Warehouse operators who fulfil mail orders want shelves brought to their pickers, because walking takes up most of a picker's shift. They need a mobile robot that drives under a free-standing shelf, lifts it, carries it to a picking place and puts it back. Fleets are bought by the dozen from a catalogue. The price belongs in the middle of the market, and quick repair on site matters as much as price.

The robots work on dry, level indoor floors, in a fenced field that people enter only after stopping it. Codes on the floor mark a 1 m grid, and each shelf has a code underneath at its centre. Stored shelves stand close together, so a carried shelf must keep its heading while the robot changes direction. Without power the robot must hold both its place and its load, yet staff must be able to push it clear. An emergency stop to ISO 13850 must be within reach at either end. The robot charges unattended at a dock.

The maker is a small machine builder. It can pay for one small injection mould, but not for large ones or for press tools.

| Need | Target or limit |
|---|---|
| Yearly volume | 300 |
| Payload | 500 kg |
| Shelf's centre of mass | up to 100 mm off centre, 0.7 m above its underside |
| Shelf footprint, underside, gap between legs | just under 1 m square, 305 mm, 850 mm |
| Shelf feet lifted | at least 25 mm, within 4 s |
| Turning on the spot | within one 1 m grid cell |
| Quarter turn to a new direction, shelf keeping its heading | within 4 s |
| Loaded speed | at least 1.3 m/s |
| Stop from top speed, loaded | within 1.2 m |
| Floor steps | 5 mm |
| Empty mass | at most 200 kg, the service hoist's limit |
| Full charge at the site's 48 V docks | within 2 h |

# The design

**1. What the shelf asks of the robot**

The payload weighs 500 × 9.81 = 4,905 N. I allow 40 kg for the parts that rise with it, so the lift pushes 540 × 9.81 = 5.3 kN.

I choose a top speed of 1.5 m/s and a stop at 1.2 m/s², which takes 1.5² / (2 × 1.2) = 0.94 m. With the load 100 mm off centre, that stop tips the plate with 490 + 500 × 1.2 × 0.7 = 910 N m. I size the lift's guides for 1,000 N m.

A robot 280 mm high passes under the shelf with 25 mm to spare. A 60 mm stroke brings the plate to 340 mm and the feet 35 mm off the floor.

**2. Turning in one grid cell**

Two drive wheels, 640 mm apart on the body's middle line, let the robot spin about its own centre. The body is 912 mm long over the bumpers, with arched ends. Its farthest points, the bumper caps, lie 487 mm from the centre, so a spin sweeps 974 mm.

A shelf turning with the body would sweep its diagonal, about 1.4 m, and hit its neighbours. The load plate therefore turns against the body.

**3. Keeping the tyres on the floor**

- A rigid frame on six wheels loses: a 5 mm dip under a drive wheel leaves its tyre hanging.
- Drive wheels on their own springs also lose. Two tyres at the 960 N wanted under load need 1,920 N, but the empty robot weighs only 163 × 9.81 = 1,599 N. The springs would lift it.
- I put each drive wheel on a rocker with the rear caster of its side, so tyre load grows with payload.

The rocker's pivot lies 220 mm behind the axle. A spring, compressed 21 mm at 52 N/mm, pushes with 1,090 N on a 92 mm lever and adds 100 N m toward the wheel. I estimate 960 N on a laden tyre and 600 N on an empty one. A swing of ±2° follows about 9 mm of bump or dip.

The pivots lie far enough aft to right the laden frame with about 1,130 N m. A reverse stop with the load 100 mm aft takes 490 + 500 × 1.2 × 0.9 = 1,030 N m about them. The front casters stay down, with little to spare. That alone is too thin for a 500 kg shelf, so whenever the plate is raised, the drives must hold reversing to 0.3 m/s and forward starts to 0.6 m/s². These limits aren't in the model yet. Such a start tips with 490 + 500 × 0.6 × 0.9 = 760 N m, and a reversing shelf brings 500 × 0.3² / 2 = 23 J against the 4,905 × (√(0.9² + 0.12²) − 0.9) = 39 J that it needs to go over.

**4. Lifting with a clear view through the middle**

One camera reads the floor and another the shelf, both on the axis of the spin. A central scissor lift would cross that line. With 400 mm arms folded to 60 mm it would also need about 5.3 / tan 8.6° = 35 kN of thrust.

I choose one hollow ball screw, 125 mm across with a 96 mm bore and a 20 mm lead. The cameras stand inside it. Its nut turns in a crossed roller bearing on an aluminium pedestal.

The screw bears the plate's carrier through a rubber pad, which keeps most of the tipping off it. Four 30 mm pillars take the tipping: 250 N m each on a section modulus of 2,425 mm³ gives 103 MPa in 42CrMo4. Each slides in two plain bushes 63 mm apart. Stops lie 2 mm beyond either end of the stroke.

**5. Turning the plate**

A sealed slewing ring sits on the carrier. A 500 kg shelf about 1 m square has an inertia of 500 / 6 = 83 kg m². Reaching 60°/s in 1.5 s takes 83 × 0.7 = 58 N m. Nothing electric turns with the plate, so there is no slip ring.

**6. Torque and force at each axis**

| Axis | Needed | Rated | From |
|---|---|---|---|
| Each drive wheel | 40 N m in a stop: 663 × 1.2 × 0.1 / 2 | 30 N m, 90 peak | 1.6 N m × 20 × 0.94 |
| Lift | 5.3 kN | 14 kN | 1.27 N m × 50 on a 20 mm lead, 72% |
| Turntable | 58 N m | 230 N m | 40:1 reducer, then 6:1 gears |

The lift's ratio follows from speed: 20 mm/s is 60 rpm at the nut and 3,000 rpm at the motor. All four motors have spring brakes. Each wheel hub runs in two 6007 bearings of its own, and the tyre's middle stands 3 mm beyond the outer one.

**7. Stopping, charging and rescue**

A safety relay reads two stop buttons and two contact edges. The drives ramp down first; contactors and brakes drop 1.5 s later, at rest. A held button frees only the wheel brakes, so a dead robot can be pushed while its load stays braked. A 24 V socket feeds that button when the battery is flat.

The battery holds 24 Ah at 48 V. The dock contacts stay dead until the dock's magnet and the controller both close their circuit.

The power loom follows the left rib and the signal loom the right, with motor leads on both. Free loops feed the rocking wheel motors and the rising turntable motor. Shell, rear panel and charge port part from the looms at plugs.

**8. Materials and processes for 300 a year**

- **Frame:** laser-cut S355 and S235, welded. Notches place the ribs for welding, and no press tools are needed.
- **Rockers:** 12 mm S355, laser-cut, then bored in one set-up.
- **Lift housings, carrier and load plate:** 6061, laser-cut, milled or turned, to keep the mass down. The load plate weighs 8 kg; in steel it would weigh 24 kg.
- **Shell, apron and camera well:** vacuum-formed ABS, with draft and round corners.
- **End panels:** 2 mm aluminium, laser-cut, then rolled to the end's curve and its tighter corners.
- **Wheel cores:** sand-cast iron, turned, with moulded polyurethane tyres.
- **Light lenses:** at 1,200 a year, these get the one small injection mould.
- **Bought:** motors, reducers, screw, bearings, slewing ring, casters, battery, drives, safety gear, cameras and computer.

**9. Order of assembly**

1. Weld and coat the frame; add shell posts, bumpers and front casters.
2. Build each rocker on the bench, pin it in, fit its spring, then wheel and side skirt.
3. Stand the cameras, then the lift's foot, pedestal and guide tubes.
4. Build screw, deck, gears, pillars, carrier and slewing ring from above.
5. Fit drives, front tray and looms; slide in battery and charge port.
6. Fit shell, end panels, camera well, plate and pad.
7. Prove the stop circuit and the drive limits of section 3, then test under load.

For a tyre change, the end panels, the shell and one side skirt come off, then six screws free the wheel. The battery slides out rearward once the rear panel and charge port are off.

**10. Check against the brief**

| Target | Verdict |
|---|---|
| 300 a year | missed as modelled: the TPU tyres would take a second injection mould, so they must be cast from polyurethane instead. The rest needs one small injection mould and simple tools for forming, casting and die-cutting |
| 500 kg | not shown: a caster may bear an estimated 3 kN of its rated 3.2 kN. Its worst load must be worked out, and a stronger caster chosen if need be; casters and frame to be tested |
| Load 100 mm off centre | 1,030 of 1,130 N m in a full reverse stop is too thin alone; open until the drive limits of section 3 are in the model, which by calculation leave 760 N m in a forward start and 23 of 39 J in reverse; to be tested |
| Under the shelf | met: 280 of 305 mm high, 725 of 850 mm wide over screw heads |
| Feet lifted 25 mm in 4 s | met by calculation: about 34 mm in a little over 3 s |
| Spin in a 1 m cell | 974 mm by geometry; drift during the spin to be tested |
| Quarter turn in 4 s | 3 s by calculation with the casters trailing; grip to be tested |
| 1.3 m/s | met: 3,000 rpm / 20 on a 200 mm wheel gives 1.57 m/s, of which I use 1.5 |
| Stop in 1.2 m | 0.94 m by calculation; grip to be tested |
| 5 mm steps | missed from a standstill: the rockers follow about 9 mm, but the laden 63 mm front casters need 1,130 / 0.46 × tan 33° = 1.6 kN of push, and the tyres grip with 2 × 960 × 0.6 = 1.15 kN. Larger casters are needed, unless a run-up is worked out and tested |
| 200 kg | met: 144 kg specified. The parts may add up to 163 kg, which I used for sizing; to be weighed |
| Charge in 2 h | 24 Ah / 20 A = 1.2 h before the current tapers; to be tested |
| Emergency stop, ISO 13850 | one at each end, but some 115 mm inside a carried shelf's edge; to be tested, and the buttons moved outward if they are hard to reach |
| Holds and can be pushed without power | to be tested |
| Middle price | not costed; the parts need quotes before release |
| Quick repair on site | not shown: a tyre change undoes 20 screws; to be timed |

These points stay open:

- The spin leaves only 13 mm a side, so it must be centred on the floor code. The centring error is still to be worked out.
- Grip is tightest in a reverse stop: an estimated 36 N m per tyre at a friction of 0.6, against the 35 N m that remain of the 40 once rolling drag has taken its share. If the supply fails in reverse, the brakes may make the tyres slide. The reverse ramp must be gentler, and the slide calculated.
- After creeping backward with a shelf, the robot must roll forward until its casters trail before it spins. I have yet to add up whether that fits in the 4 s.
- The contact edges are shallow and stop the robot within their stroke only at a creep. Nothing looks rearward. The fence is part of the safety concept. A risk assessment must show whether it is enough or a rear sensor has to be added.

design.py (build123d, millimetres) builds the pieces and their assembly, and ends with product, the parts list, where each made piece names the folder of its shop programs. Its other words: bodies: what moves as one, the first standing still; joins: how the copies of a body hold; joints: a tree, each at 0 in the pose drawn; stops: copies that meet at the end of a range; couples: gears, screws, belts and cables; rolls: how it runs on the floor; springs: their two ends; order: each copy with the way it comes from, and how far; show: about six seconds of the product at work; along: threaded on before the wire is fixed; carries: the load of its use; yearly: how many are made in a year; spec: the ratings, loads, sizes and flows of such a product; drives: what moves each axis; tools: tool points with their payload; harnesses: wires and cables with their ends, holds and runs, cut to length; tolerances: datums, sizes and fits that matter, by piece. Part 1 of 4:

FILE: design.py
"""Shelf-lifting warehouse robot for 500 kg: two drive wheels on rockers, four casters, a hollow-screw lift on four pillars and a turntable. Its front points to -x."""
import functools
from math import acos, asin, atan2, cos, degrees, hypot, pi, radians, sin, sqrt, tan

from build123d import *


# ---- Shell, panels and lights
body_length, body_width, shell_top = 892, 720, 276
end_radius, corner_radius = 570, 18
end_centre = end_radius - body_length / 2
shell_wall, shell_hem, waist_z = 2.8, 82, 192  # the wall is what a 4.5 sheet thins to
shell_draft = 1.5  # the walls lean in to leave the forming tool
shoulder_radius, crown_radius, crown_slope = 25, 230, 40
side_half, notch_radius = 258, 8
shell_screw_x, shell_screw_z, shell_screw_rise = 147, 90, 0.15  # a head meets the leaning wall with its lower rim
button_slope, stop_azimuth, button_azimuths = 33, 19.5, (25, 29.5)
stop_thread, button_thread, panel_hole_play = 22, 16, 0.5  # IEC 60947-5-1 panel holes
panel_t, panel_bottom, panel_seam = 2, 48, 1
panel_screw_z, panel_screw_azimuths = 58, ((-33, -13, 13, 33), (-33, -18, 18, 33))  # front, rear
roll_flat = 4  # a short flat parts two rolled radii
window_w, window_h, window_z = 130, 45, 132.5
pane_t, pane_lap = 3, 8
light_azimuth, light_z, light_l, light_h, light_proud = 24.5, 177, 190, 18, 6
lens_wall, lens_flange_l, lens_flange_h, lens_draft, lens_play = 2.5, 216, 27, 2, 0.6
lens_boss_x, lens_boss_d, lens_boss_z, lens_pilot_d, lens_pilot_depth = 101, 6.5, -24, 2.3, 9.5
lens_post_y, lens_post_d = 8.6, 2.6
edge_depth, edge_bottom, edge_h, edge_span, edge_round = 12, 27, 20, 36, 6
edge_cap_span, edge_cap_proud, edge_cap_round = 1, 0.5, 3
edge_screw_z, edge_screw_azimuths, edge_lead_azimuth, edge_lead_d = 39.5, (-34, -11, 11, 34), 20.5, 8
edge_rail_depth, edge_rail_t, edge_rail_wall, edge_rail_mouth, edge_barb = 5.5, 2.5, 1.2, 15, 0.8
release_azimuth, rescue_azimuth, release_z, rescue_thread = 28, 32, 135, 8  # the brake release button and its 24 V socket
post_x, post_y, post_d, post_top, socket_d, socket_depth, socket_play, glue_line = 327, 183, 16, 250, 25, 8, 0.5, 0.08

# ---- Load plate and camera well
plate_d, plate_t, plate_z, plate_gap, plate_turn = 660, 10, 265, 3, -7
plate_bore, plate_bolt_circle, plate_bolts = 216, 336, 8
pad_bore, pad_ring_t, pad_t, pad_hole_d = 476, 1, 4, 9
pad_screw_circles, pad_screws = (508, 636), 8
apron_h, apron_wall, apron_bore, apron_corner, apron_draft, apron_circle, apron_screws = 55, 2, 600, 8, 3, 618, 8
brush_bore, brush_d, brush_t = 660.4, 690, 2
well_d, well_top, well_wall, well_corner, well_draft = 213, 274, 2, 10, 4
dome_d, dome_h, dome_flange_d, dome_t, dome_bolt_circle = 100, 22, 150, 2, 136
home_radius, home_recess_d, home_recess_depth, sensing_gap = 205, 16, 4, 1

# ---- Welded base
ground_clearance = 25
base_z, base_t = 27, 6
base_top = base_z + base_t
skirt_t, skirt_top, skirt_half_width, skirt_corner, skirt_seam = 3, 98, 356.5, 28, 0.75
skirt_radius = end_radius - panel_t
rib_t, rib_top, tie_hole_d, tie_hole_drop, weld_play = 8, 57, 8, 12, 0.2
long_rib_t, long_rib_y, long_rib_top, long_rib_xs = 4, 168, 113, (-400, -330, -170, 175, 230, 400)
cross_rib_xs, cross_rib_l, beam_x, beam_top = (-148, 207), 674, 148, 80
flank_ties, flank_hole_zs, low_ties, beam_ties = (-165, -70, 70, 165), (78, 99), (250,), (-100, 100)
floor_window, wheel_arch_l, wheel_arch_y, caster_opening_d = (68, 90), 180, 272, 132
skirt_foot, skirt_foot_x, skirt_bolt_y = (24, 20), 230, 343.5
rail_t, rail_y, rail_xs, rail_top, hook_l, hook_h, hatch_span = 10, 130, (219, 398), 49, 8, 8, 16

# ---- Casters
caster_h, caster_trail, front_caster_at, rear_caster_at = 100, 22, (-260, 237), (282, 281)  # the long trail lets the tyres swing the laden casters round in a spin
caster_wheel_d, caster_wheel_w, caster_wheel_gap, caster_plate, caster_plate_t, caster_bolt_pitch = 63, 25, 12, 80, 5, 62
seat_t, seat_bend, seat_w, seat_span, seat_l = 6, 8, 88, 134, 204
seat_bolt_pitch, tray_bolt_pitch = (184, 56), (100, 36)
seat_top = caster_h + seat_t

# ---- Servo motors and right-angle reducers: frame, pilot, bolt circle, screw and shaft of the 80 and 60 mm servo flanges
wheel_motor = dict(frame=80, pilot=70, circle=90, screw=6, shaft=19, shaft_l=35, key=6, flange=8, length=150, rotor=46)
small_motor = dict(frame=60, pilot=50, circle=70, screw=5, shaft=14, shaft_l=30, key=5, flange=7, length=135, rotor=34)
wheel_reducer = dict(frame=90, pilot=80, circle=100, screw=6, shaft=20, shaft_l=40, key=6, key_l=28, depth=100, reach=145, motor=wheel_motor, ratio=20)  # its planets lie in the neck
lift_reducer = dict(frame=60, pilot=50, circle=70, screw=5, shaft=14, shaft_l=34, key=5, key_l=22, depth=100, reach=62, motor=small_motor, ratio=10)
# The turn pinion overhangs by 30: at 60 N m it loads the output bearings with 2030 N, and the spline's root with 87 MPa of bending and 52 of torsion.
turn_reducer = dict(frame=80, pilot=70, circle=90, screw=6, shaft=20, shaft_l=34, depth=128, reach=80, motor=small_motor, ratio=40, spline=(6, 18, 22, 5))  # ISO 14: splines, root, tip, width
pilot_h, shaft_collar_h, unit_thread_l, outlet_h, outlet_w, outlet_back = 3, 5, 14, 18, 24, 45
slip = 0.03  # what a spigot or shaft is under its bore

# ---- Drive units
wheel_d, wheel_w, track, tyre_t = 200, 50, 640, 7.5
axle_z, reducer_face_y, motor_tilt = wheel_d / 2, 275, 13
wheel_mid = track / 2 - reducer_face_y  # along the axle, from the reducer's face
core_rim_t, core_web_t, core_hole_d, core_hole_circle, wheel_bolt_circle, wheel_bolts = 8, 8, 25, 116, 60, 6
rocker_t, rocker_boss_r, rocker_bore, rocker_tail_h = 12, 58, 81, 12  # the bore takes the housing; the reducer floats in it, and centres on the hub
axle_bearing = (35, 62, 14)  # bearing 6007
housing_pilot_l, housing_flange_d, housing_flange_t, housing_d, housing_l, housing_lip_d, housing_lip = 5, 116, 7, 76, 35, 56, 2
bore_clip, shaft_clip = (65, 2), (33, 1.5)  # groove diameter and thickness, DIN 472 62 and DIN 471 35
clip_play, journal_press = 0.1, 0.01  # the journal is drawn in the middle of k6
hub_tail, hub_shoulder_d, hub_shoulder_l, hub_flange_d, hub_flange_t, hub_pilot_d, hub_pilot_l = 6, 42, 7, 76, 10, 40, 6
bearing_start = rocker_t + housing_lip
hub_face = bearing_start + 2 * axle_bearing[2] + hub_shoulder_l + hub_flange_t
keyway_depth = {5: 2.3, 6: 2.8}  # DIN 6885 hub keyways
rod_thread_l, rod_chamfer = 22, 1
# A rocker shares its pivot's load between drive wheel and rear caster, and a spring adds 100 N m toward the wheel: a tyre bears 960 N laden and 600 N empty.
# The frame stands on the front casters and the pivots, which lie far enough aft for the laden frame to right 1130 N m.
pivot_x, pivot_z, pivot_boss_r, rocker_swing = 220, 140, 36, 2
pivot_bush = (20, 23, 15)  # ISO 3547, with a flange
pivot_flange_d, pivot_flange_t, pivot_end_play, pin_d, pin_l = 30, 1.5, 0.5, 19.96, 75
sleeve_d, sleeve_l, sleeve_flange_d, sleeve_flange_t, sleeve_circle = 36, 50, 68, 8, 52
cheek_t, cheek_r, lock_screw_l = 10, 20, 12
dog_d, dog_l, pin_groove_d, pin_groove_w, pin_groove_chamfer = 4, 3, 16, 4.5, 0.5  # the point of an ISO 4028 M6 set screw, and the groove that takes it
cheek_ys = (reducer_face_y - pivot_flange_t - pivot_end_play - cheek_t / 2, reducer_face_y + sleeve_l + pivot_flange_t + pivot_end_play + cheek_t / 2)
pin_groove_zs = [cheek_ys[0] - cheek_t / 2 + pin_l - cheek_ys[1] + w / 2 for w in (-pin_groove_w, pin_groove_w)]  # from the pin's outer end: in the middle of the outer cheek
shoe_t, shoe_w = 10, 80
ear_at, ear_z, ear_w, ear_tab_w, ear_hole_d = (128, 316), 108, 46, 24, 18
stop_post_d, stem_d, stem_top, stem_thread_l, spigot_d, buffer_bore, buffer_t, stop_gap = 25, 14, 130, 29, 12, 13.5, 4, 3.6
buffer_zs = (ear_z - stop_gap - buffer_t, ear_z + rocker_t + stop_gap)
spring_wire, spring_d, spring_coils, spring_free_l, spring_l = 6, 40, 6.5, 87, 66  # 52 N/mm: 1090 N as fitted
spring_z = ear_z + rocker_t
guide_z, guide_flange_t, guide_seat_d, post_chamfer = buffer_zs[1] + buffer_t, 7, 14.5, 0.5
guide_top = spring_z + spring_l + guide_flange_t

# ---- Lift
stroke, overrun = 60, 2
foot_size, foot_t, foot_bore, foot_recess, foot_corner = (278, 304), 12, 218, 2, 27
foot_bolt_pitches, dowel_d, dowel_l, dowel_pitch, dowel_play = ((64, 276), (252, 140)), 8, 16, 280, 0.2
pedestal_d, pedestal_bore, pedestal_hollow, pedestal_ledge, pedestal_window_w, pedestal_window_h = 250, 206, 222, 12, 80, 56
register_play, pedestal_lead_in = 0.1, 0.3  # the pedestal is turned so much under its recess, and each guide tube under its hole in the deck
pedestal_foot_circle, pedestal_foot_azimuths = 236, [corner + lean for corner in (45, 135, 225, 315) for lean in (-15, 15)]
deck_z, deck_t, deck_d, deck_bolt_circle, deck_bolts, deck_recess, deck_lug_r, motor_lug_r, lug_blend = 160, 12, 262, 235, 8, 4, 31, 44, 12
deck_thread_l, dome_thread_l = 16, 10
pedestal_z = base_top + foot_t - foot_recess
pedestal_h = deck_z - pedestal_z
nut_bearing = (170, 220, 20)  # crossed roller bearing RB17020
nut_bearing_z = deck_z + deck_recess - nut_bearing[2]
shim_t, recess_play, retainer_gap = 0.5, 0.5, 0.2  # the shim is picked so that the deck clamps the outer ring; the retainer springs across its gap onto the inner
deck_recess_d = nut_bearing[1] + recess_play
screw_d, screw_bore, screw_lead, screw_l, screw_bolt_circle, screw_bolts = 125, 96, 20, 141, 110, 8
nut_shoulder_d, nut_spigot_d, nut_l = 190, 150, 60
retainer_d, retainer_bore, retainer_t, retainer_circle, retainer_bolts = 188, 130, 5, 150, 6
lift_module, lift_gear_teeth, lift_pinion_teeth, lift_azimuth, backlash = 2, 140, 28, 200, 0.15
lift_centres = lift_module * (lift_gear_teeth + lift_pinion_teeth) / 2
gear_z, gear_face, gear_web_t, gear_recess_d, gear_bolt_circle, gear_bolts = 180, 18, 8, 254, 170, 8
pinion_l, pinion_face, pinion_hub_d, pinion_recess_d, pinion_recess, end_washer_d, end_washer_t = 35, 21, 36, 32, 5, 30, 1.5
lift_z, lift_t, lift_d, lift_bore, lift_spigot_h, lift_socket, lift_socket_d, pillar_lug_r, turn_lug_r, sensor_lug_r = 222, 15, 312, 90, 3, 2, 128, 37, 56, 14
# The carrier lies on the screw by a rubber pad, and loose shoulder screws keep the screw from turning: the nut takes thrust, the pillars the shelf's tipping moment.
# Under 500 kg the pad sinks 0.2 to 0.6; the screws' heads have 4.5 of room under the camera well.
thrust_pad_t, shoulder_d, shoulder_l, shoulder_thread_l, shoulder_head, shoulder_counterbore = 6, 8, 12, 11, (13, 5.5), (14, 10.2)
screw_top = lift_z + lift_socket - thrust_pad_t
stop_ring_d, stop_ring_t = 138, 6
pillar_radius, pillar_azimuths = 168, (48, 132, 228, 312)  # 1000 N m: 105 MPa in a pillar, 5 MPa in its bushes
pillar_d, pillar_bore, pillar_bottom, pillar_flange_d, pillar_flange_t, pillar_circle = 29.96, 16, 53, 68, 12, 52
pillar_bush, pillar_bush_zs = (30, 34, 25), (118, 181)  # ISO 3547
tube_d, tube_neck_d, tube_spigot_d, tube_bore, tube_press = 48, 46, 40, 33, 0.05
tube_z, tube_top, tube_shoulder_z = base_top + 1, pillar_bush_zs[1] + pillar_bush[2], deck_z - 0.5
lowering_buffer_t = lift_z - pillar_flange_t - overrun - tube_top
lift_top = lift_z + lift_t
well_z = lift_top + lift_spigot_h

# ---- Turntable
turn_module, ring_teeth, turn_pinion_teeth, turn_azimuth = 3, 126, 21, -25
turn_centres = turn_module * (ring_teeth + turn_pinion_teeth) / 2
ring_bore, ring_race_d, ring_h, ring_bolt_circle, ring_bolts, ring_bolt_seat = 264, 310, 24, 284, 12, 12

# ---- Cameras, sensors, battery and electrics
column_t, column_w, column_x, shelf_top, column_foot_x, column_bolt_x, column_bolt_pitch = 5, 40, -35, 170, -80, -66, 18
camera_w, camera_h, camera_lens_h, camera_bolt_pitch = 40, 36, 16, 29
bracket_t, bracket_w, bracket_foot, bracket_bolt, bracket_bolt_pitch = 3, 50, 30, 20, 34
probe_d, probe_l, probe_nut_t, probe_azimuth, reed_l = 8, 50, 4, 15, 32
probe_zs = [pillar_bottom + rise for rise in (0, stroke)]
battery_size, battery_x, battery_foot_t, battery_toe, battery_ear, battery_bolt_x = (135, 300, 140), 310.5, 3, 10, 20, 388
handle_w, handle_reach, handle_bar, handle_z = 110, 30, 8, 128
charge_x, charge_block, charge_bolt_pitch, contact_y, contact_d, contact_t, contact_sunk, contact_stud_l = 425, (120, 41, 15), 28, 39, 30, 5, 2, 26
charge_bracket_t, lug_t = 5, 1
breaker_size, breaker_z, breaker_radius, breaker_azimuth, breaker_bolt_zs = (46, 20, 60), 68, 560, -25, (76, 90)
toggle_w, toggle_h, toggle_z, toggle_play = 12, 18, 113, 3
tray_t, tray_corner, tray_margin = 6, 6, 8
tray_top, power_tray_top = seat_top + tray_t, base_top + tray_t
tray_ties, tray_tie_d = {"supply 1": -90, "supply 2": 3, "bus": 52}, 5
front_tray_back, tray_wing_xs, tray_wing_y, tray_outer_y, tray_notch_d = -275, (-110, -192), 178, 330, 40
power_tray_x, power_tray_w, power_tray_bolt = 382, 236, (404, 108)
drive_size, drive_x, drive_y, drive_bolt_pitch, ear_t = (90, 126, 45), -368, 77, (60, 138), 2.5
converter_size, converter_at, shunt_at, converter_bolt_pitch = (74, 60, 32), (-330, -20), (-162, -297), 86
module_leads = [(-33.5, y, converter_size[2]) for y in (-15, 15)]
relay_size, relay_at = (74, 60, 26), (-265, -297)
ranger_size, ranger_at, ranger_bolt_pitch, ranger_sunk = (48, 70, 58), (-410, 0), 86, 12
computer_size, computer_at, computer_bolt_pitch = (84, 96, 42), (-255, 283), (56, 108)
switchgear_size, switchgear_xs, switchgear_y, charge_gear_at, switchgear_bolt_pitch = (46, 40, 42), (-222, -150), -208, (403, 62), 57
stud_pitch, stud_offset, stud_l, link_t, link_w = 28, 12, 12, 2, 15
link_pitch = switchgear_xs[1] - switchgear_xs[0] - stud_pitch
board_t, board_corner, board_hole_d, board_hole_inset, standoff_d, standoff_l = 1.6, 3, 3.2, 5, 4.2, 14
board_z = seat_top + standoff_l
control_board, control_board_at = (160, 100), (-330, 93)
power_board, power_board_at, fuse_pegs, fuse_peg_d = (120, 100), (-330, -112), ((12, -30), (12, 0)), 2.4
light_board = (214, 20)
mount_w, mount_h = 19, 6
AUX, RELAY_FEEDS = "+24V_AUX", ["+24V_BRAKE", "+24V_COIL", "+24V_RELAY"]
CHANNELS = ["TEST_1", "TEST_2", "STOP_1A", "STOP_2A", "REAR_1", "REAR_2"]
control_sockets = {
    "J1": ["VIN", "GND"],
    "J2": ["+24V", *[AUX] * 5, *CHANNELS, *["GND"] * 3, "LIGHTS", "LIFT_DOWN", "LIFT_UP", "WAKE", "CANH", "CANL", "WAKE_RETURN", "CHARGE", "CHARGE_OPEN"],
    "J3": [*[AUX] * 3, "LIGHTS", "FRONT_HIT", "WAKE", "GND", "NEAR", "FAR", "LIGHTS", "REAR_HIT", "WAKE_RETURN"],
    "J4": ["BRAKES", *RELAY_FEEDS, "STOP_OK", "COIL_1", "COIL_2", "GND", *CHANNELS],
    "J5": ["BRAKES", AUX, "STOP_OK", "CANH", "GND", "GND", "RELEASE", "CANL"],
    "J6": [AUX, "GND", "HOME"],
    "J8": ["STOP_OK", "PRECHARGE", "RAIL", "GND"],
    "J9": ["RELEASE_FEED", "RELEASE", "RESCUE", "GND"]}

# ---- Metric screws
PITCH = {3: 0.5, 4: 0.7, 5: 0.8, 6: 1, 8: 1.25, 10: 1.5}
TAP_DRILL = {3: 2.5, 4: 3.3, 5: 4.2, 6: 5, 8: 6.8}
CLEAR = {3: 3.4, 4: 4.5, 5: 5.5, 6: 6.6, 8: 9}
CAP_HEAD = {3: (5.5, 2.5), 4: (7, 3), 5: (8.5, 4), 6: (10, 5), 8: (13, 6)}
BUTTON_KEY = {4: 2.5, 5: 3, 8: 5}  # countersunk heads too
COUNTERBORE = {5: (10, 6), 6: (11, 6.5), 8: (15, 8.5)}
CLINCH = {4: (5.4, 7.9, 2), 5: (6.4, 8.7, 2)}  # self-clinching nuts: hole, body and height
SUNK_HEAD, COUNTERSINK_D = 2.24, 18
WIDE_M6 = 8  # room to line up lightly loaded pieces

UP = (Align.CENTER, Align.CENTER, Align.MIN)
DOWN = (Align.CENTER, Align.CENTER, Align.MAX)
FLIP = Rot(180, 0, 0)
HALF_TURN = Rot(0, 0, 180)
SIDES = (-1, 1)  # left, right


# ======== Places and patterns
def polar(radius, azimuth):
    return radius * cos(radians(azimuth)), radius * sin(radians(azimuth))


def circle_of(diameter, count, z=0, start=0):
    return [Pos(*polar(diameter / 2, start + 360 * k / count), z) for k in range(count)]


def grid_of(pitch_x, pitch_y, z=0):
    """Four places, or two where one pitch is 0."""
    return [Pos(x, y, z) for x in sorted({-pitch_x / 2, pitch_x / 2}) for y in sorted({-pitch_y / 2, pitch_y / 2})]


def pair_at(x, y):
    """The left place and the right."""
    return [Pos(x, s * y) for s in SIDES]


def each(outer, inner):
    return [a * b for a in outer for b in inner]


def frame(origin, z_dir, x_dir):
    return Plane(origin=origin, x_dir=x_dir, z_dir=z_dir).location


def on_end(radius, azimuth, z):
    """On the rear arc: z points outward, y upward."""
    return Pos(-end_centre, 0, 0) * Rot(0, 0, azimuth) * frame((radius, 0, z), (1, 0, 0), (0, 1, 0))


def across_end(azimuth):
    """The upright plane through the rear arc's centre."""
    return Plane(Pos(-end_centre, 0, 0) * Rot(0, 0, azimuth) * Rot(90, 0, 0))


end_axis = Axis((-end_centre, 0, 0), (0, 0, 1))
shoulder_z = shell_top - crown_radius + (crown_radius - shoulder_radius) * cos(radians(crown_slope))
shoulder_r = end_radius - (shoulder_z - waist_z) * tan(radians(shell_draft)) - shoulder_radius / cos(radians(shell_draft))
plateau_r = shoulder_r - (crown_radius - shoulder_radius) * sin(radians(crown_slope))


def on_shoulder(azimuth):
    """On the shell's rear shoulder: z is the outward normal."""
    return Pos(-end_centre, 0, 0) * Rot(0, 0, azimuth) * Pos(plateau_r, 0, shell_top - crown_radius) * Rot(0, button_slope, 0) * Pos(0, 0, crown_radius)


def motor_seat(reducer):
    """Where the motor's flange lies on a reducer: z points into the reducer, x away from the output face."""
    return frame((reducer["reach"], 0, reducer["frame"] / 2 - reducer["depth"]), (-1, 0, 0), (0, 0, -1))


def flange_holes(unit, z=0):
    return circle_of(unit["circle"], 4, z, 45)


def meshed(azimuth, wheel_turn, wheel_teeth, pinion_teeth):
    """The turn of a pinion at that azimuth whose teeth lie in the wheel's gaps."""
    return azimuth + 180 + 180 / pinion_teeth - (wheel_turn - azimuth) * wheel_teeth / pinion_teeth


ENDS = [HALF_TURN, Pos()]  # front, rear
stop_places = each(ENDS, [on_shoulder(stop_azimuth)])
button_places = [HALF_TURN * on_shoulder(azimuth) for azimuth in button_azimuths]
shell_screw_y = body_width / 2 - (shell_screw_z - shell_hem) * tan(radians(shell_draft))
shell_screw_pair = [Pos(shell_screw_x, s * shell_screw_y, shell_screw_z) * Rot(-90 * s, 0, 0) for s in SIDES]
panel_screw_rows = [[on_end(end_radius, azimuth, panel_screw_z) for azimuth in azimuths] for azimuths in panel_screw_azimuths]
panel_screws = [end * place for end, row in zip(ENDS, panel_screw_rows) for place in row]
edge_screw_row = [on_end(skirt_radius, azimuth, edge_screw_z) * FLIP for azimuth in edge_screw_azimuths]
edge_lead = on_end(skirt_radius, edge_lead_azimuth, edge_screw_z) * FLIP
release_place, rescue_place = (on_end(end_radius, azimuth, release_z) for azimuth in (release_azimuth, rescue_azimuth))
light_pair = [on_end(end_radius, s * light_azimuth, light_z) for s in SIDES]
pad_holes = circle_of(pad_screw_circles[0], pad_screws) + circle_of(pad_screw_circles[1], pad_screws, start=180 / pad_screws)
apron_holes = circle_of(apron_circle, apron_screws)
post_spots = each(ENDS, [Pos(post_x, s * post_y) * Rot(0, 0, s * degrees(atan2(post_y, post_x + end_centre))) for s in SIDES])
front_casters, rear_casters, ear_spots, power_tray_holes = (pair_at(*at) for at in (front_caster_at, rear_caster_at, ear_at, power_tray_bolt))
caster_spots = front_casters + rear_casters
caster_pattern = grid_of(caster_bolt_pitch, caster_bolt_pitch)
caster_holes = each(caster_spots, caster_pattern)
skirt_feet = each(ENDS, [Pos(x, skirt_bolt_y) for x in (-skirt_foot_x, skirt_foot_x)])
foot_holes, dowel_spots = [place for pitch in foot_bolt_pitches for place in grid_of(*pitch)], grid_of(0, dowel_pitch)
pedestal_feet = [Pos(*polar(pedestal_foot_circle / 2, azimuth)) for azimuth in pedestal_foot_azimuths]
deck_holes = circle_of(deck_bolt_circle, deck_bolts)
pillar_spots = [Rot(0, 0, azimuth) * Pos(pillar_radius, 0) for azimuth in pillar_azimuths]
pillar_holes, sleeve_holes = circle_of(pillar_circle, 4, start=45), circle_of(sleeve_circle, 4, start=45)
lift_drive_spot = Pos(*polar(lift_centres, lift_azimuth)) * Rot(0, 0, 95)
turn_drive_spot = Pos(*polar(turn_centres, turn_azimuth)) * Rot(0, 0, 90)
column_holes = each([Pos(column_bolt_x, 0)], grid_of(0, column_bolt_pitch))
camera_places = [Pos(0, 0, shelf_top), Pos(0, 0, shelf_top - column_t) * FLIP]
camera_holes = [Pos(s * camera_bolt_pitch / 2, s * camera_bolt_pitch / 2) for s in SIDES]
switch_bracket_spot = Pos(-end_centre, 0) * Rot(0, 0, breaker_azimuth) * Pos(breaker_radius, 0)
charge_bracket_spot = Pos(charge_x, 0)
bracket_holes = each([Pos(-bracket_bolt, 0)], grid_of(0, bracket_bolt_pitch))
drive_spots = pair_at(drive_x, drive_y)
tray_holes = each(front_casters, [Pos(s * tray_bolt_pitch[0] / 2, -tray_bolt_pitch[1] / 2) for s in SIDES])
tray_tie_holes = [Pos(front_tray_back - tray_margin, y) for y in tray_ties.values()]
control_board_spot, power_board_spot = (Pos(*spot) * Rot(0, 0, 90) for spot in (control_board_at, power_board_at))


def board_holes(size):
    return grid_of(size[0] - 2 * board_hole_inset, size[1] - 2 * board_hole_inset) + grid_of(0, size[1] - 2 * board_hole_inset) * (size[0] > 150)


standoff_spots = each([control_board_spot], board_holes(control_board)) + each([power_board_spot], board_holes(power_board))
converter_holes, ranger_holes = grid_of(converter_bolt_pitch, 0), grid_of(0, ranger_bolt_pitch)
computer_spot = Pos(*computer_at) * Rot(0, 0, 90)
contactor_spots = [Pos(x, switchgear_y) for x in switchgear_xs]
charge_gear_spots = each(pair_at(*charge_gear_at), [Rot(0, 0, 90)])  # contactor, fuse
switchgear_holes = grid_of(switchgear_bolt_pitch, 0)
front_unit_holes = (each([Pos(*at) for at in (converter_at, shunt_at, relay_at)], converter_holes) + each([Pos(*ranger_at)], ranger_holes)
                    + each(contactor_spots, switchgear_holes) + each([computer_spot], grid_of(*computer_bolt_pitch)))
rear_unit_holes = each(charge_gear_spots, switchgear_holes)
stud_pair = each([Pos(0, stud_offset, switchgear_size[2])], grid_of(stud_pitch, 0))


# ======== Features that many pieces share
def drill(places, diameter, depth=None):
    """Holes along -z of each place; right through, without a depth."""
    with Locations(*places):
        if depth:
            Cylinder(diameter / 2, depth, align=DOWN, mode=Mode.SUBTRACT)
        else:
            Hole(diameter / 2)


def pierce(places, diameter, reach=8):
    """Holes through the one wall that lies at each place."""
    with Locations(*places):
        Hole(diameter / 2, reach)


def tap_blind(places, size, depth):
    """Blind threads, drilled three pitches deeper."""
    drill(places, size, depth)
    drill(places, TAP_DRILL[size], depth + 3 * PITCH[size])


def counterbore(places, size):
    with Locations(*places):
        CounterBoreHole(CLEAR[size] / 2, COUNTERBORE[size][0] / 2, COUNTERBORE[size][1])


def countersink(places):
    """For ISO 10642 M8."""
    with Locations(*places):
        CounterSinkHole(CLEAR[8] / 2, COUNTERSINK_D / 2, counter_sink_angle=90)


def disc(diameter, z0, z1, mode=Mode.ADD):
    with Locations((0, 0, z0)):
        Cylinder(diameter / 2, z1 - z0, align=UP, mode=mode)


def rims(builder, *which):
    """The circular edges about the z axis, each named by diameter and height."""
    return [edge for edge in builder.edges().filter_by(GeomType.CIRCLE) for diameter, z in which
            if abs(edge.radius - diameter / 2) < 1e-4 and (edge.arc_center - Vector(0, 0, z)).length < 1e-4]


def plan_turn(radius, half_width, corner):
    """Half the angle that the end arc spans."""
    return degrees(asin((half_width - corner) / hypot(radius - corner, roll_flat)) - atan2(roll_flat, radius - corner))


def half_plan(radius, half_width, corner, start=0.0, inset=0.0):
    """The body's outline from x = start round the rear end."""
    turn = plan_turn(radius, half_width, corner)
    out, along = Vector(*polar(1, turn)), Vector(*polar(1, turn + 90))
    arc_end = Vector(-end_centre, 0) + out * (radius - inset)
    flat_end = arc_end + along * roll_flat
    side_end = flat_end + (Vector(0, 1) - out) * (corner - inset)
    with BuildSketch() as plan:
        with BuildLine():
            Line(arc_end, flat_end)
            TangentArc(flat_end, side_end, tangent=along)
            Line(side_end, (start, side_end.Y))
            mirror(about=Plane.XZ)
            ThreePointArc(arc_end, (radius - inset - end_centre, 0), (arc_end.X, -arc_end.Y))
            Line((start, side_end.Y), (start, -side_end.Y))
        make_face()
    return plan.sketch


def bent_section(path, thickness, radius):
    """The section of a strip whose middle runs through the corners of path, with that inner bend radius."""
    with BuildSketch() as section:
        with BuildLine():
            corners = [Vector(*point) for point in path]
            ways = [(b - a).normalized() for a, b in zip(corners, corners[1:])]
            lefts = [Vector(-way.Y, way.X) * (thickness / 2) for way in ways]
            shifts = [lefts[0], *(a + b for a, b in zip(lefts, lefts[1:])), lefts[-1]]
            Polyline(*(c + s for c, s in zip(corners, shifts)), *(c - s for c, s in zip(corners[::-1], shifts[::-1])), close=True)
        make_face()
        for corner, before, after in zip(corners[1:], ways, ways[1:]):
            inward = (after - before) * (thickness / 2)
            fillet(section.vertices().sort_by_distance(corner + inward)[0], radius)
            fillet(section.vertices().sort_by_distance(corner - inward)[0], radius + thickness)
    return Plane.XZ * section.sketch


def gear_outline(module, teeth):
    """Involute teeth of 20 degrees, one of them on +x."""
    pitch_r = module * teeth / 2
    base_r, tip_r, root_r = pitch_r * cos(radians(20)), pitch_r + module, pitch_r - 1.25 * module
    involute = lambda r: tan(acos(base_r / r)) - acos(base_r / r)
    half = lambda r: degrees((pi * module / 2 - backlash) / (2 * pitch_r) + involute(pitch_r) - involute(max(r, base_r)))
    foot_r = max(base_r, root_r)
    flank = (foot_r, (foot_r + tip_r) / 2, tip_r)
    edges = []
    for k in range(teeth):
        middle, following = 360 * k / teeth, 360 * (k + 1) / teeth
        for hand in SIDES:
            edges.append(Edge.make_three_point_arc(*(polar(r, middle + hand * half(r)) for r in flank)))
            if foot_r > root_r:
                edges.append(Edge.make_line(*(polar(r, middle + hand * half(r)) for r in (root_r, foot_r))))
        edges.append(Edge.make_three_point_arc(*(polar(tip_r, middle + hand * half(tip_r)) for hand in (-1, 0, 1))))
        edges.append(Edge.make_line(polar(root_r, middle + half(root_r)), polar(root_r, following - half(root_r))))
    return Face(Wire(edges))


def clipped_square(side, diagonal):
    with BuildSketch() as square:
        Rectangle(side, side)
        Circle(diagonal / 2, mode=Mode.INTERSECT)
    return square.sketch


def lugged_disc(diameter, lugs):
    """A disc with round-ended arms, each given by reach, azimuth and radius, blended into the rim."""
    with BuildSketch() as outline:
        Circle(diameter / 2)
        for reach, azimuth, radius in lugs:
            with Locations(polar(reach / 2, azimuth)):
                SlotCenterToCenter(reach, 2 * radius, rotation=azimuth)
        offset(amount=lug_blend)
        offset(amount=-lug_blend)
    return outline.sketch


def keyway(reducer, z0, z1):
    with Locations((0, 0, z0)):
        Box(reducer["shaft"] / 2 + keyway_depth[reducer["key"]], reducer["key"], z1 - z0, align=(Align.MIN, Align.CENTER, Align.MIN), mode=Mode.SUBTRACT)


def spline_outline(count, root, tip, width, under=0.0):
    with BuildSketch() as outline:
        with PolarLocations(tip / 4, count):
            Rectangle(tip / 2 + 1, width - 2.5 * under)
        Circle(tip / 2 - 5 * under, mode=Mode.INTERSECT)
        Circle((root - under) / 2)
    return outline.sketch


# ======== Covers
@functools.cache
def shell_body(inset, bottom):
    """All that lies within the shell's skin less inset: crowned ends, turned about the centres of the end arcs, between flat sides."""
    lean = tan(radians(shell_draft))
    shoulder = lambda slope: Vector(-shoulder_r, shoulder_z) + Vector(*polar(shoulder_radius - inset, 90 + slope))
    wall_top, top = shoulder(90 - shell_draft), shell_top - inset
    half_width = lambda z: body_width / 2 - inset - (z - shell_hem) * lean
    with BuildPart() as body:
        with BuildSketch(Plane.XZ.shift_origin((-end_centre, 0, 0))):
            with BuildLine():
                Polyline((-plateau_r, top), (0, top), (0, bottom), (wall_top.X - (wall_top.Y - bottom) * lean, bottom), wall_top)
                RadiusArc(wall_top, shoulder(crown_slope), shoulder_radius - inset)
                RadiusArc(shoulder(crown_slope), (-plateau_r, top), crown_radius - inset)
            make_face()
        revolve(axis=end_axis)
        with BuildSketch(Plane.YZ):
            Polygon(*[(s * half_width(z), z) for s, z in ((-1, 0), (1, 0), (1, 2 * top), (-1, 2 * top))], align=None)
        extrude(amount=body_length, mode=Mode.INTERSECT)
        mirror(about=Plane.YZ)
        sides = [face for face in body.faces().filter_by(GeomType.PLANE) if abs(face.normal_at().Y) > 0.9]
        fillet([edge for face in sides for edge in face.edges() if edge.center().Z > bottom + 1], corner_radius - inset)
    return body.part


def make_shell():
    outside, inside = shell_body(0, shell_hem), shell_body(shell_wall, shell_hem - 1)
    with BuildPart() as shell:
        add(outside)
        add(inside, mode=Mode.SUBTRACT)
        disc(plate_d + 2 * plate_gap, waist_z, shell_top + 1, Mode.SUBTRACT)
        with BuildSketch(Plane.XZ):
            with Locations(*grid_of(2 * side_half + body_length, 0)):
                RectangleRounded(body_length, 2 * waist_z, notch_radius)
        extrude(amount=body_width, both=True, mode=Mode.SUBTRACT)
        pierce(stop_places, stop_thread + panel_hole_play)
        pierce(button_places, button_thread + panel_hole_play)
        pierce(each(ENDS, shell_screw_pair), CLEAR[6])  # wide, so that the plastic can grow
    return shell.part


panel_plan = (end_radius, skirt_half_width + panel_t, corner_radius, side_half + panel_seam)
skirt_plan = (skirt_radius, skirt_half_width, skirt_corner)
end_skirt_plan = (*skirt_plan, side_half + skirt_seam)


def end_panel(k):
    with BuildPart() as panel:
        extrude(half_plan(*panel_plan), amount=waist_z, dir=(0, 0, 1))
        extrude(half_plan(*panel_plan, panel_t), amount=waist_z, dir=(0, 0, 1), mode=Mode.SUBTRACT)
        with BuildSketch(Plane.XZ):
            with Locations((side_half + panel_seam, panel_bottom)):
                RectangleRounded(body_length, waist_z - panel_bottom, notch_radius, align=Align.MIN)
        extrude(amount=body_width, both=True, mode=Mode.INTERSECT)
        with BuildSketch(Plane(on_end(end_radius, 0, window_z))):
            RectangleRounded(window_w, window_h, panel_t)
        with BuildSketch(*map(Plane, light_pair)):
            SlotOverall(light_l + 2 * lens_play, light_h + 2 * lens_play)
        if k:
            with BuildSketch(Plane(on_end(end_radius, breaker_azimuth, toggle_z))):  # the main switch is worked from outside
                RectangleRounded(toggle_w + 2 * toggle_play, toggle_h + 2 * toggle_play, toggle_play)
        extrude(amount=20, both=True, mode=Mode.SUBTRACT)
        pierce(panel_screw_rows[k], CLEAR[5])  # wide, for the scatter of rolling
        if k:
            pierce([release_place], button_thread + panel_hole_play)
            pierce([rescue_place], rescue_thread + panel_hole_play)
    return panel.part


def make_end_panel():
    return end_panel(0)


def make_rear_panel():
    return end_panel(1)


socket_z = post_top - socket_depth


def make_post_socket():
    """Bonded under the shell's shoulder while the shell stands on its posts."""
    hollow = (post_spots[-1] * Pos(0, 0, socket_z)).inverse() * shell_body(shell_wall + glue_line, shell_hem - 1)
    with BuildPart() as socket:
        disc(socket_d, 0, shell_top - socket_z)
        add(hollow, mode=Mode.INTERSECT)
        drill([FLIP], post_d + socket_play, socket_depth)
        chamfer(rims(socket, (post_d + socket_play, 0)), 2)
    return socket.part


pane_span = degrees((window_w + 2 * pane_lap) / skirt_radius)


def make_sensor_window():
    with BuildPart() as pane:
        with BuildSketch(Plane.XZ.rotated((0, 0, -pane_span / 2))):
            with Locations((skirt_radius - pane_t / 2, 0)):
                Rectangle(pane_t, window_h + 2 * pane_lap)
        revolve(axis=Axis.Z, revolution_arc=pane_span)
    return pane.part


def lens_drum(height, mode):
    """The end panel's curve, raised by height, in a lens's coordinates."""
    with Locations((0, 0, -end_radius)):
        Cylinder(end_radius + height, 4 * lens_flange_h, rotation=(90, 0, 0), mode=mode)


def lens_nose(inset):
    """The bar that stands through the panel, less inset."""
    with BuildPart() as nose:
        with BuildSketch(Plane.XY.offset(-15)):
            SlotOverall(light_l - 2 * inset, light_h - 2 * inset)
        extrude(amount=25, taper=lens_draft)
        lens_drum(light_proud - inset, Mode.INTERSECT)
        fillet(nose.faces().filter_by(GeomType.CYLINDER).sort_by(SortBy.AREA)[-1].edges(), 4 - inset)
    return nose.part


def make_light_lens():
    nose, hollow = lens_nose(0), lens_nose(lens_wall)
    bosses = grid_of(2 * lens_boss_x, 0, lens_boss_z)
    with BuildPart() as lens:
        with BuildSketch(Plane.XY.offset(lens_boss_z)):
            RectangleRounded(lens_flange_l, lens_flange_h, 4)
        extrude(amount=-lens_boss_z)
        lens_drum(-panel_t, Mode.INTERSECT)
        add(nose)
        lens_drum(-panel_t - lens_wall, Mode.SUBTRACT)
        add(hollow, mode=Mode.SUBTRACT)
        with Locations(*bosses):
            Cone(lens_boss_d / 2, lens_boss_d / 2 + 0.2, lens_pilot_depth + 2.2, align=UP)
            Cone(lens_pilot_d / 2 + 0.05, lens_pilot_d / 2 - 0.05, lens_pilot_depth, align=UP, mode=Mode.SUBTRACT)
        with Locations(*grid_of(0, 2 * lens_post_y, lens_boss_z)):  # they back the board where it is plugged
            Cone(lens_post_d / 2, lens_post_d / 2 + 0.2, -lens_boss_z - panel_t - lens_wall / 2, align=UP)
    return lens.part


def make_load_plate():
    with BuildPart() as plate:
        with BuildSketch():
            Circle(plate_d / 2)
            Circle(plate_bore / 2, mode=Mode.SUBTRACT)
        extrude(amount=plate_t)
        countersink(circle_of(plate_bolt_circle, plate_bolts, plate_t))
        drill(pad_holes + apron_holes, 4)
        drill([Pos(-home_radius, 0) * FLIP], home_recess_d, home_recess_depth)  # the home switch finds this recess
    return plate.part


def pad_layer(thickness, hole_d):
    with BuildPart() as layer:
        with BuildSketch():
            Circle(plate_d / 2)
            Circle(pad_bore / 2, mode=Mode.SUBTRACT)
        extrude(amount=thickness)
        drill(pad_holes, hole_d)
    return layer.part


def make_pad_ring():
    return pad_layer(pad_ring_t, CLEAR[4])


def make_top_pad():
    return pad_layer(pad_t, pad_hole_d)


def apron_body(inset, depth):
    """z = 0 is the face that lies under the load plate."""
    radius = lambda z: plate_d / 2 - inset - (apron_h + z) * tan(radians(apron_draft))
    with BuildPart() as body:
        with Locations((0, 0, -depth)):
            Cone(radius(-depth), radius(-inset), depth - inset, align=UP)
        fillet(body.edges().sort_by(Axis.Z)[-1], apron_corner - inset)
    return body.part


def make_apron():
    """It shuts the slot between shell and raised plate."""
    outside, inside = apron_body(0, apron_h), apron_body(apron_wall, apron_h + 1)
    with BuildPart() as apron:
        add(outside)
        add(inside, mode=Mode.SUBTRACT)
        Hole(apron_bore / 2)
        drill(apron_holes, CLEAR[5])  # wide, so that the plastic can grow
    return apron.part


well_h = well_top - well_z


def well_body(inset, top):
    radius = lambda z: well_d / 2 - inset - (well_h - z) * tan(radians(well_draft))
    with BuildPart() as body:
        with Locations((0, 0, inset)):
            Cone(radius(inset), radius(top), top - inset, align=UP)
        fillet(body.edges().sort_by(Axis.Z)[0], well_corner - inset)
    return body.part


def make_camera_well():
    outside, inside = well_body(0, well_h), well_body(well_wall, well_h + 1)
    with BuildPart() as well:
        add(outside)
        add(inside, mode=Mode.SUBTRACT)
        Hole(lift_bore / 2)
        drill(circle_of(dome_bolt_circle, 4), CLEAR[5])
    return well.part


# ======== Chassis
base_threads = {6: each(front_casters, grid_of(*seat_bolt_pitch)) + foot_holes + skirt_feet,
                5: column_holes + each([switch_bracket_spot], bracket_holes) + power_tray_holes,
                4: each(drive_spots, grid_of(*drive_bolt_pitch))}


def make_base_plate():
    with BuildPart() as base:
        extrude(half_plan(*skirt_plan, inset=skirt_t), amount=base_t, dir=(0, 0, 1))
        mirror(about=Plane.YZ)
        with BuildSketch():
            RectangleRounded(*floor_window, base_t)
            with Locations(*pair_at(0, wheel_arch_y + wheel_w)):  # the rocker swings into it; open to the side, so that a wheel comes off its hub
                RectangleRounded(wheel_arch_l, 2 * wheel_w, base_t)
            with Locations(*caster_spots):
                Circle(caster_opening_d / 2)
        extrude(amount=base_t, mode=Mode.SUBTRACT)
        drill(ear_spots, spigot_d + weld_play)
        drill(dowel_spots, dowel_d)
        countersink(each(post_spots, [FLIP]))
        for size, places in base_threads.items():
            drill(places, size)
    return base.part


def rib(top_line, thickness, ties=(), notches=()):
    """A plate on edge, drawn at its height above the floor. Ties go through its holes; each notch, given by x and top, straddles a rib that crosses it."""
    with BuildPart() as plate:
        with BuildSketch():
            Polygon((top_line[0][0], base_top), (top_line[-1][0], base_top), *top_line[::-1], align=None)
            for x, top in notches:
                with Locations((x, top)):
                    Rectangle(rib_t + weld_play, top, align=(Align.CENTER, Align.MAX), mode=Mode.SUBTRACT)
        extrude(amount=thickness)
        if ties:
            drill([Pos(*tie) for tie in ties], tie_hole_d)
    return plate.part


def make_long_rib():
    ties = [(x, z) for x in flank_ties for z in flank_hole_zs] + [(x, rib_top - tie_hole_drop) for x in low_ties]
    top_line = list(zip(long_rib_xs, (rib_top, rib_top, long_rib_top, long_rib_top, rib_top, rib_top)))
    return rib(top_line, long_rib_t, ties, [*((x, rib_top) for x in cross_rib_xs), (beam_x, beam_top)])


def make_cross_rib():
    return rib([(s * cross_rib_l / 2, rib_top) for s in SIDES], rib_t)


def make_pivot_beam():
    step = cheek_ys[0] - cheek_t / 2
    half = [(step, beam_top), (step, rib_top), (cross_rib_l / 2, rib_top)]
    return rib([(-y, z) for y, z in half[::-1]] + half, rib_t, [(y, beam_top - tie_hole_drop) for y in beam_ties])


lock_screw_spot = frame((pivot_x, pivot_z + cheek_r, cheek_t / 2), (0, 1, 0), (1, 0, 0))


def tangent_point(start, centre, radius, hand):
    """Where a line from start touches a circle; hand 1 passes the centre on the right."""
    away = Vector(*start) - Vector(*centre)
    x, y = polar(radius, degrees(atan2(away.Y, away.X) + hand * acos(radius / away.length)))
    return centre[0] + x, centre[1] + y


def make_pivot_cheek():
    """It stands between the pivot beam and the rear cross rib, and leans aft over the rib."""
    front, back, pivot = beam_x + rib_t / 2, cross_rib_xs[1] - rib_t / 2 - weld_play, (pivot_x, pivot_z)
    toe, heel = (front, rib_top), (cross_rib_xs[1] + rib_t / 2, rib_top)
    with BuildPart() as cheek:
        with BuildSketch():
            Polygon(toe, (front, base_top), (back, base_top), (back, rib_top), heel, tangent_point(heel, pivot, cheek_r, 1), tangent_point(toe, pivot, cheek_r, -1), align=None)
            with Locations(pivot):
                Circle(cheek_r)
                Circle(pivot_bush[0] / 2, mode=Mode.SUBTRACT)
        extrude(amount=cheek_t)
        drill([lock_screw_spot], 6, cheek_r)
    return cheek.part


rail_bolt, rail_thread_l = frame((battery_bolt_x, rail_top, rail_t / 2), (0, 1, 0), (1, 0, 0)), 11


def make_battery_rail():
    """The battery slides along it until its toe lies under the hook."""
    (front, back), toe, throat = rail_xs, battery_x - battery_size[0] / 2 - battery_toe - 1, rail_top + battery_foot_t + 0.3
    with BuildPart() as rail:
        with BuildSketch():
            Polygon((front, base_top), (back, base_top), (back, rail_top), (toe, rail_top), (toe, throat), (toe + hook_l, throat + 1),
                    (toe + hook_l, throat + hook_h), (front, throat + hook_h), align=None)
        extrude(amount=rail_t)
        tap_blind([rail_bolt], 6, rail_thread_l)
    return rail.part


def end_skirt(k):
    with BuildPart() as skirt:
        extrude(half_plan(*end_skirt_plan), amount=skirt_top, dir=(0, 0, 1))
        extrude(half_plan(*end_skirt_plan, inset=skirt_t), amount=skirt_top, dir=(0, 0, 1), mode=Mode.SUBTRACT)
        split(bisect_by=Plane.XY.offset(ground_clearance))
        if k:
            with BuildSketch(across_end(-hatch_span)):  # the battery's way out
                with Locations((skirt_radius, panel_bottom)):
                    Rectangle(4 * skirt_t, skirt_top, align=(Align.CENTER, Align.MIN))
            revolve(axis=end_axis, revolution_arc=2 * hatch_span, mode=Mode.SUBTRACT)
        pierce(panel_screw_rows[k] + edge_screw_row, CLINCH[4][0])
        pierce([edge_lead], edge_lead_d + 2)
    return skirt.part


def make_skirt():
    return end_skirt(0)


def make_rear_skirt():
    return end_skirt(1)


side_skirt_holes = [Pos(s * shell_screw_x, shell_screw_z) for s in SIDES]


def make_side_skirt():
    """It unscrews for a wheel change."""
    with BuildPart() as skirt:
        with Locations((0, ground_clearance)):
            Box(2 * side_half, skirt_top - ground_clearance, skirt_t, align=(Align.CENTER, Align.MIN, Align.MIN))
        drill(side_skirt_holes, CLINCH[5][0])
    return skirt.part


def make_skirt_foot():
    with BuildPart() as foot:
        with Locations((0, skirt_half_width - skirt_t - skirt_bolt_y)):
            Box(*skirt_foot, base_t, align=(Align.CENTER, Align.MAX, Align.MIN))
        Hole(WIDE_M6 / 2)
    return foot.part


seat_rise, seat_leg = seat_top - base_top - seat_t / 2, (seat_span + seat_t) / 2
seat_path = [(-seat_l / 2, seat_t / 2), (-seat_leg, seat_t / 2), (-seat_leg, seat_rise), (seat_leg, seat_rise), (seat_leg, seat_t / 2), (seat_l / 2, seat_t / 2)]


def make_caster_seat():
    with BuildPart() as seat:
        extrude(bent_section(seat_path, seat_t, seat_bend), amount=seat_w / 2, both=True)
        drill(grid_of(*seat_bolt_pitch), CLEAR[6])
        drill(caster_pattern, 6)
        drill(grid_of(*tray_bolt_pitch), 5)
    return seat.part


def tapped_rod(length, diameter):
    with BuildPart() as rod:
        disc(diameter, 0, length)
        chamfer(rod.edges().filter_by(GeomType.CIRCLE), rod_chamfer)
        tap_blind([FLIP], 8, rod_thread_l)
    return rod.part


def make_shell_post():
    return tapped_rod(post_top - base_top, post_d)


# ======== Drive units
rocker_holes, pivot_spot = circle_of(wheel_reducer["circle"], 4, start=45 + motor_tilt), Pos(pivot_x, pivot_z - axle_z)


def make_rocker():
    """Drawn about the axle, its tail to +x. The step under the tail places the caster shoe, and the slot the ear."""
    step, tail, pivot = rear_caster_at[0] - shoe_w / 2, rear_caster_at[0] + caster_bolt_pitch / 2, (pivot_x, pivot_z - axle_z)
    tip = (tail, shoe_t + rocker_tail_h)
    arm = lugged_disc(2 * rocker_boss_r, [(hypot(*pivot), degrees(atan2(pivot[1], pivot[0])), pivot_boss_r)])
    with BuildPart() as rocker:
        with BuildSketch():
            add(arm)
            Polygon((ear_at[0], 0), (step, 0), (step, shoe_t), (tail, shoe_t), tip, tangent_point(tip, pivot, pivot_boss_r, 1), align=None)
            with Locations((ear_at[0], ear_z + rocker_t / 2 - axle_z)):
                Rectangle(ear_tab_w + weld_play, rocker_t + weld_play, mode=Mode.SUBTRACT)
        extrude(amount=rocker_t)
        Hole(rocker_bore / 2)
        drill([pivot_spot], sleeve_d)
        drill(rocker_holes, CLEAR[6])
        drill(each([pivot_spot], sleeve_holes), 6)
    return rocker.part


def make_caster_shoe():
    with BuildPart() as shoe:
        with BuildSketch():
            RectangleRounded(shoe_w, shoe_w, 8)
        extrude(amount=shoe_t)
        drill(caster_pattern, 6)
    return shoe.part


def make_rocker_ear():
    """Drawn about the stop post, its tab to +x. The spring stands on it, and it swings between the post's buffers."""
    reach = ear_at[1] - reducer_face_y - rocker_t
    with BuildPart() as ear:
        with BuildSketch():
            Circle(ear_w / 2)
            Rectangle(reach, ear_w, align=(Align.MIN, Align.CENTER))
            Rectangle(reach + rocker_t, ear_tab_w, align=(Align.MIN, Align.CENTER))
        extrude(amount=rocker_t)
        Hole(ear_hole_d / 2)
    return ear.part


def make_stop_post():
    """Drawn at its height above the floor."""
    with BuildPart() as post:
        disc(spigot_d, base_z, base_top)
        disc(stop_post_d, base_top, buffer_zs[0])
        disc(stem_d, buffer_zs[0], stem_top)
        chamfer(rims(post, (spigot_d, base_z), (stem_d, stem_top)), post_chamfer)
        tap_blind([Pos(0, 0, stem_top)], 8, stem_thread_l)
    return post.part


def make_spring_guide():
    """Drawn at its height above the floor. Its screw bites while the spring is still free, and draws it down onto the stop post; its foot backs the upper buffer."""
    with BuildPart() as guide:
        disc(stop_post_d, guide_z, guide_top)
        disc(spring_d, guide_top - guide_flange_t, guide_top)
        disc(CLEAR[8], guide_z, guide_top, Mode.SUBTRACT)
        disc(guide_seat_d, guide_z, stem_top, Mode.SUBTRACT)
        chamfer(rims(guide, (stop_post_d, guide_z), (spring_d, guide_top)), post_chamfer)
    return guide.part


def make_rocker_spring():
    return plain_ring(spring_d - 2 * spring_wire, spring_d, spring_l)


def make_pivot_sleeve():
    """z = 0 is the rocker's inner face."""
    with BuildPart() as sleeve:
        disc(sleeve_d - slip, 0, sleeve_l)
        disc(sleeve_flange_d, rocker_t, rocker_t + sleeve_flange_t)
        Hole(pivot_bush[1] / 2)
        chamfer(rims(sleeve, *[(size, z) for size in (sleeve_d - slip, pivot_bush[1]) for z in (0, sleeve_l)]), 0.8)
        drill(sleeve_holes, CLEAR[6])
    return sleeve.part

def make_pivot_pin():
    """The thread in its outer end takes a puller. The lock screw's point stands in the groove, so the pin can't walk out of its cheeks."""
    blank = tapped_rod(pin_l, pin_d)
    with BuildPart() as pin:
        add(blank)
        with BuildSketch(Plane.XY.offset(pin_groove_zs[0])):
            Circle(cheek_r)
            Circle(pin_groove_d / 2, mode=Mode.SUBTRACT)
        extrude(amount=pin_groove_w, mode=Mode.SUBTRACT)
        chamfer(rims(pin, *[(pin_d, z) for z in pin_groove_zs]), pin_groove_chamfer)
    return pin.part


def make_axle_housing():
    """z = 0 is the face that lies on the rocker."""
    _, seat_d, bearing_w = axle_bearing
    pilot_d, groove_z = rocker_bore - slip, housing_lip + 2 * bearing_w
    with BuildPart() as housing:
        disc(pilot_d, -housing_pilot_l, 0)
        disc(housing_flange_d, 0, housing_flange_t)
        disc(housing_d, housing_flange_t, housing_l)
        Hole(housing_lip_d / 2)
        disc(seat_d, housing_lip, housing_l, Mode.SUBTRACT)
        disc(bore_clip[0], groove_z, groove_z + bore_clip[1] + clip_play, Mode.SUBTRACT)
        chamfer(rims(housing, (pilot_d, -housing_pilot_l), (housing_d, housing_l), (seat_d, housing_l), (housing_flange_d, housing_flange_t)), 0.8)
        drill(flange_holes(wheel_reducer), CLEAR[6])
    return housing.part


def make_wheel_hub():
    """z = 0 is the inner face of the inner bearing."""
    journal_d, bearing_w = axle_bearing[0] + journal_press, axle_bearing[2]
    flange_z, face_z = 2 * bearing_w + hub_shoulder_l, hub_face - bearing_start
    with BuildPart() as hub:
        disc(journal_d, -hub_tail, 2 * bearing_w)
        disc(hub_shoulder_d, 2 * bearing_w, flange_z)
        disc(hub_flange_d, flange_z, face_z)
        disc(hub_pilot_d - slip, face_z, face_z + hub_pilot_l)
        with BuildSketch():
            Circle(journal_d)
            Circle(shaft_clip[0] / 2, mode=Mode.SUBTRACT)
        extrude(amount=-shaft_clip[1] - clip_play, mode=Mode.SUBTRACT)
        Hole(wheel_reducer["shaft"] / 2)
        chamfer(rims(hub, (journal_d, -hub_tail), (wheel_reducer["shaft"], -hub_tail), (hub_flange_d, face_z), (hub_pilot_d - slip, face_z + hub_pilot_l)), 0.8)
        keyway(wheel_reducer, -hub_tail, face_z + hub_pilot_l)
        drill(circle_of(wheel_bolt_circle, wheel_bolts), 6)
    return hub.part


core_d = wheel_d - 2 * tyre_t
core_web_z = hub_face - wheel_mid


def make_wheel_core():
    """z = 0 is the middle of the tread."""
    with BuildPart() as core:
        disc(core_d, -wheel_w / 2, wheel_w / 2)
        disc(core_d - 2 * core_rim_t, -wheel_w / 2, core_web_z, Mode.SUBTRACT)
        disc(core_d - 2 * core_rim_t, core_web_z + core_web_t, wheel_w / 2, Mode.SUBTRACT)
        Hole(hub_pilot_d / 2)
        chamfer(rims(core, (hub_pilot_d, core_web_z), *[(core_d - 2 * core_rim_t, s * wheel_w / 2) for s in SIDES]), 1)
        drill(circle_of(wheel_bolt_circle, wheel_bolts), CLEAR[6])
        drill(circle_of(core_hole_circle, wheel_bolts, start=180 / wheel_bolts), core_hole_d)
    return core.part


def make_tyre():
    with BuildPart() as tyre:
        disc(wheel_d, -wheel_w / 2, wheel_w / 2)
        fillet(tyre.edges().filter_by(GeomType.CIRCLE), 4)
        Hole(core_d / 2)
    return tyre.part


# ======== Lift and turntable
def make_lift_foot():
    with BuildPart() as foot:
        with BuildSketch():
            RectangleRounded(*foot_size, foot_corner)
        extrude(amount=foot_t)
        Hole(foot_bore / 2)
        disc(pedestal_d, foot_t - foot_recess, foot_t, Mode.SUBTRACT)
        chamfer(rims(foot, (pedestal_d, foot_t)), 0.5)
        with Locations(*each(pillar_spots, [Pos(0, 0, foot_t)])):
            CounterSinkHole(tube_spigot_d / 2, tube_spigot_d / 2 + 0.5, counter_sink_angle=90)
        counterbore(each(foot_holes, [Pos(0, 0, foot_t)]) + each(pedestal_feet, [FLIP]), 6)
        drill(dowel_spots, dowel_d + dowel_play)
    return foot.part


def make_pedestal():
    with BuildPart() as pedestal:
        disc(pedestal_d - register_play, 0, pedestal_h)
        chamfer(rims(pedestal, (pedestal_d - register_play, 0)), pedestal_lead_in)
        Hole(pedestal_bore / 2)
        disc(pedestal_hollow, 0, nut_bearing_z - pedestal_ledge - pedestal_z, Mode.SUBTRACT)
        disc(nut_bearing[1], nut_bearing_z - pedestal_z, pedestal_h, Mode.SUBTRACT)
        chamfer(rims(pedestal, (nut_bearing[1], pedestal_h)), 0.8)
        with Locations(Pos(), Rot(0, 0, 90)):
            Box(2 * pedestal_d, pedestal_window_w, pedestal_window_h, align=UP, mode=Mode.SUBTRACT)
        tap_blind(each(pedestal_feet, [FLIP]) + each([Pos(0, 0, pedestal_h)], deck_holes), 6, deck_thread_l)
    return pedestal.part


probe_holes = [Rot(0, 0, probe_azimuth) * frame((tube_d / 2, 0, z), (1, 0, 0), (0, 1, 0)) for z in probe_zs]


def make_guide_tube():
    """Drawn at its height above the floor. The two threads take the limit switches in one tube, and vent the others."""
    spigot, neck, seat = tube_spigot_d + tube_press, tube_neck_d - register_play, pillar_bush[1]
    with BuildPart() as tube:
        disc(spigot, tube_z, base_top + foot_t)
        disc(tube_d, base_top + foot_t, tube_shoulder_z)
        disc(neck, tube_shoulder_z, tube_top)
        disc(tube_bore, tube_z, tube_top, Mode.SUBTRACT)
        disc(seat, pillar_bush_zs[0], tube_top, Mode.SUBTRACT)
        chamfer(rims(tube, (spigot, tube_z), (neck, tube_top), (seat, tube_top)), 0.5)
        drill(probe_holes, probe_d, tube_d / 2)  # M8 x 1
    return tube.part
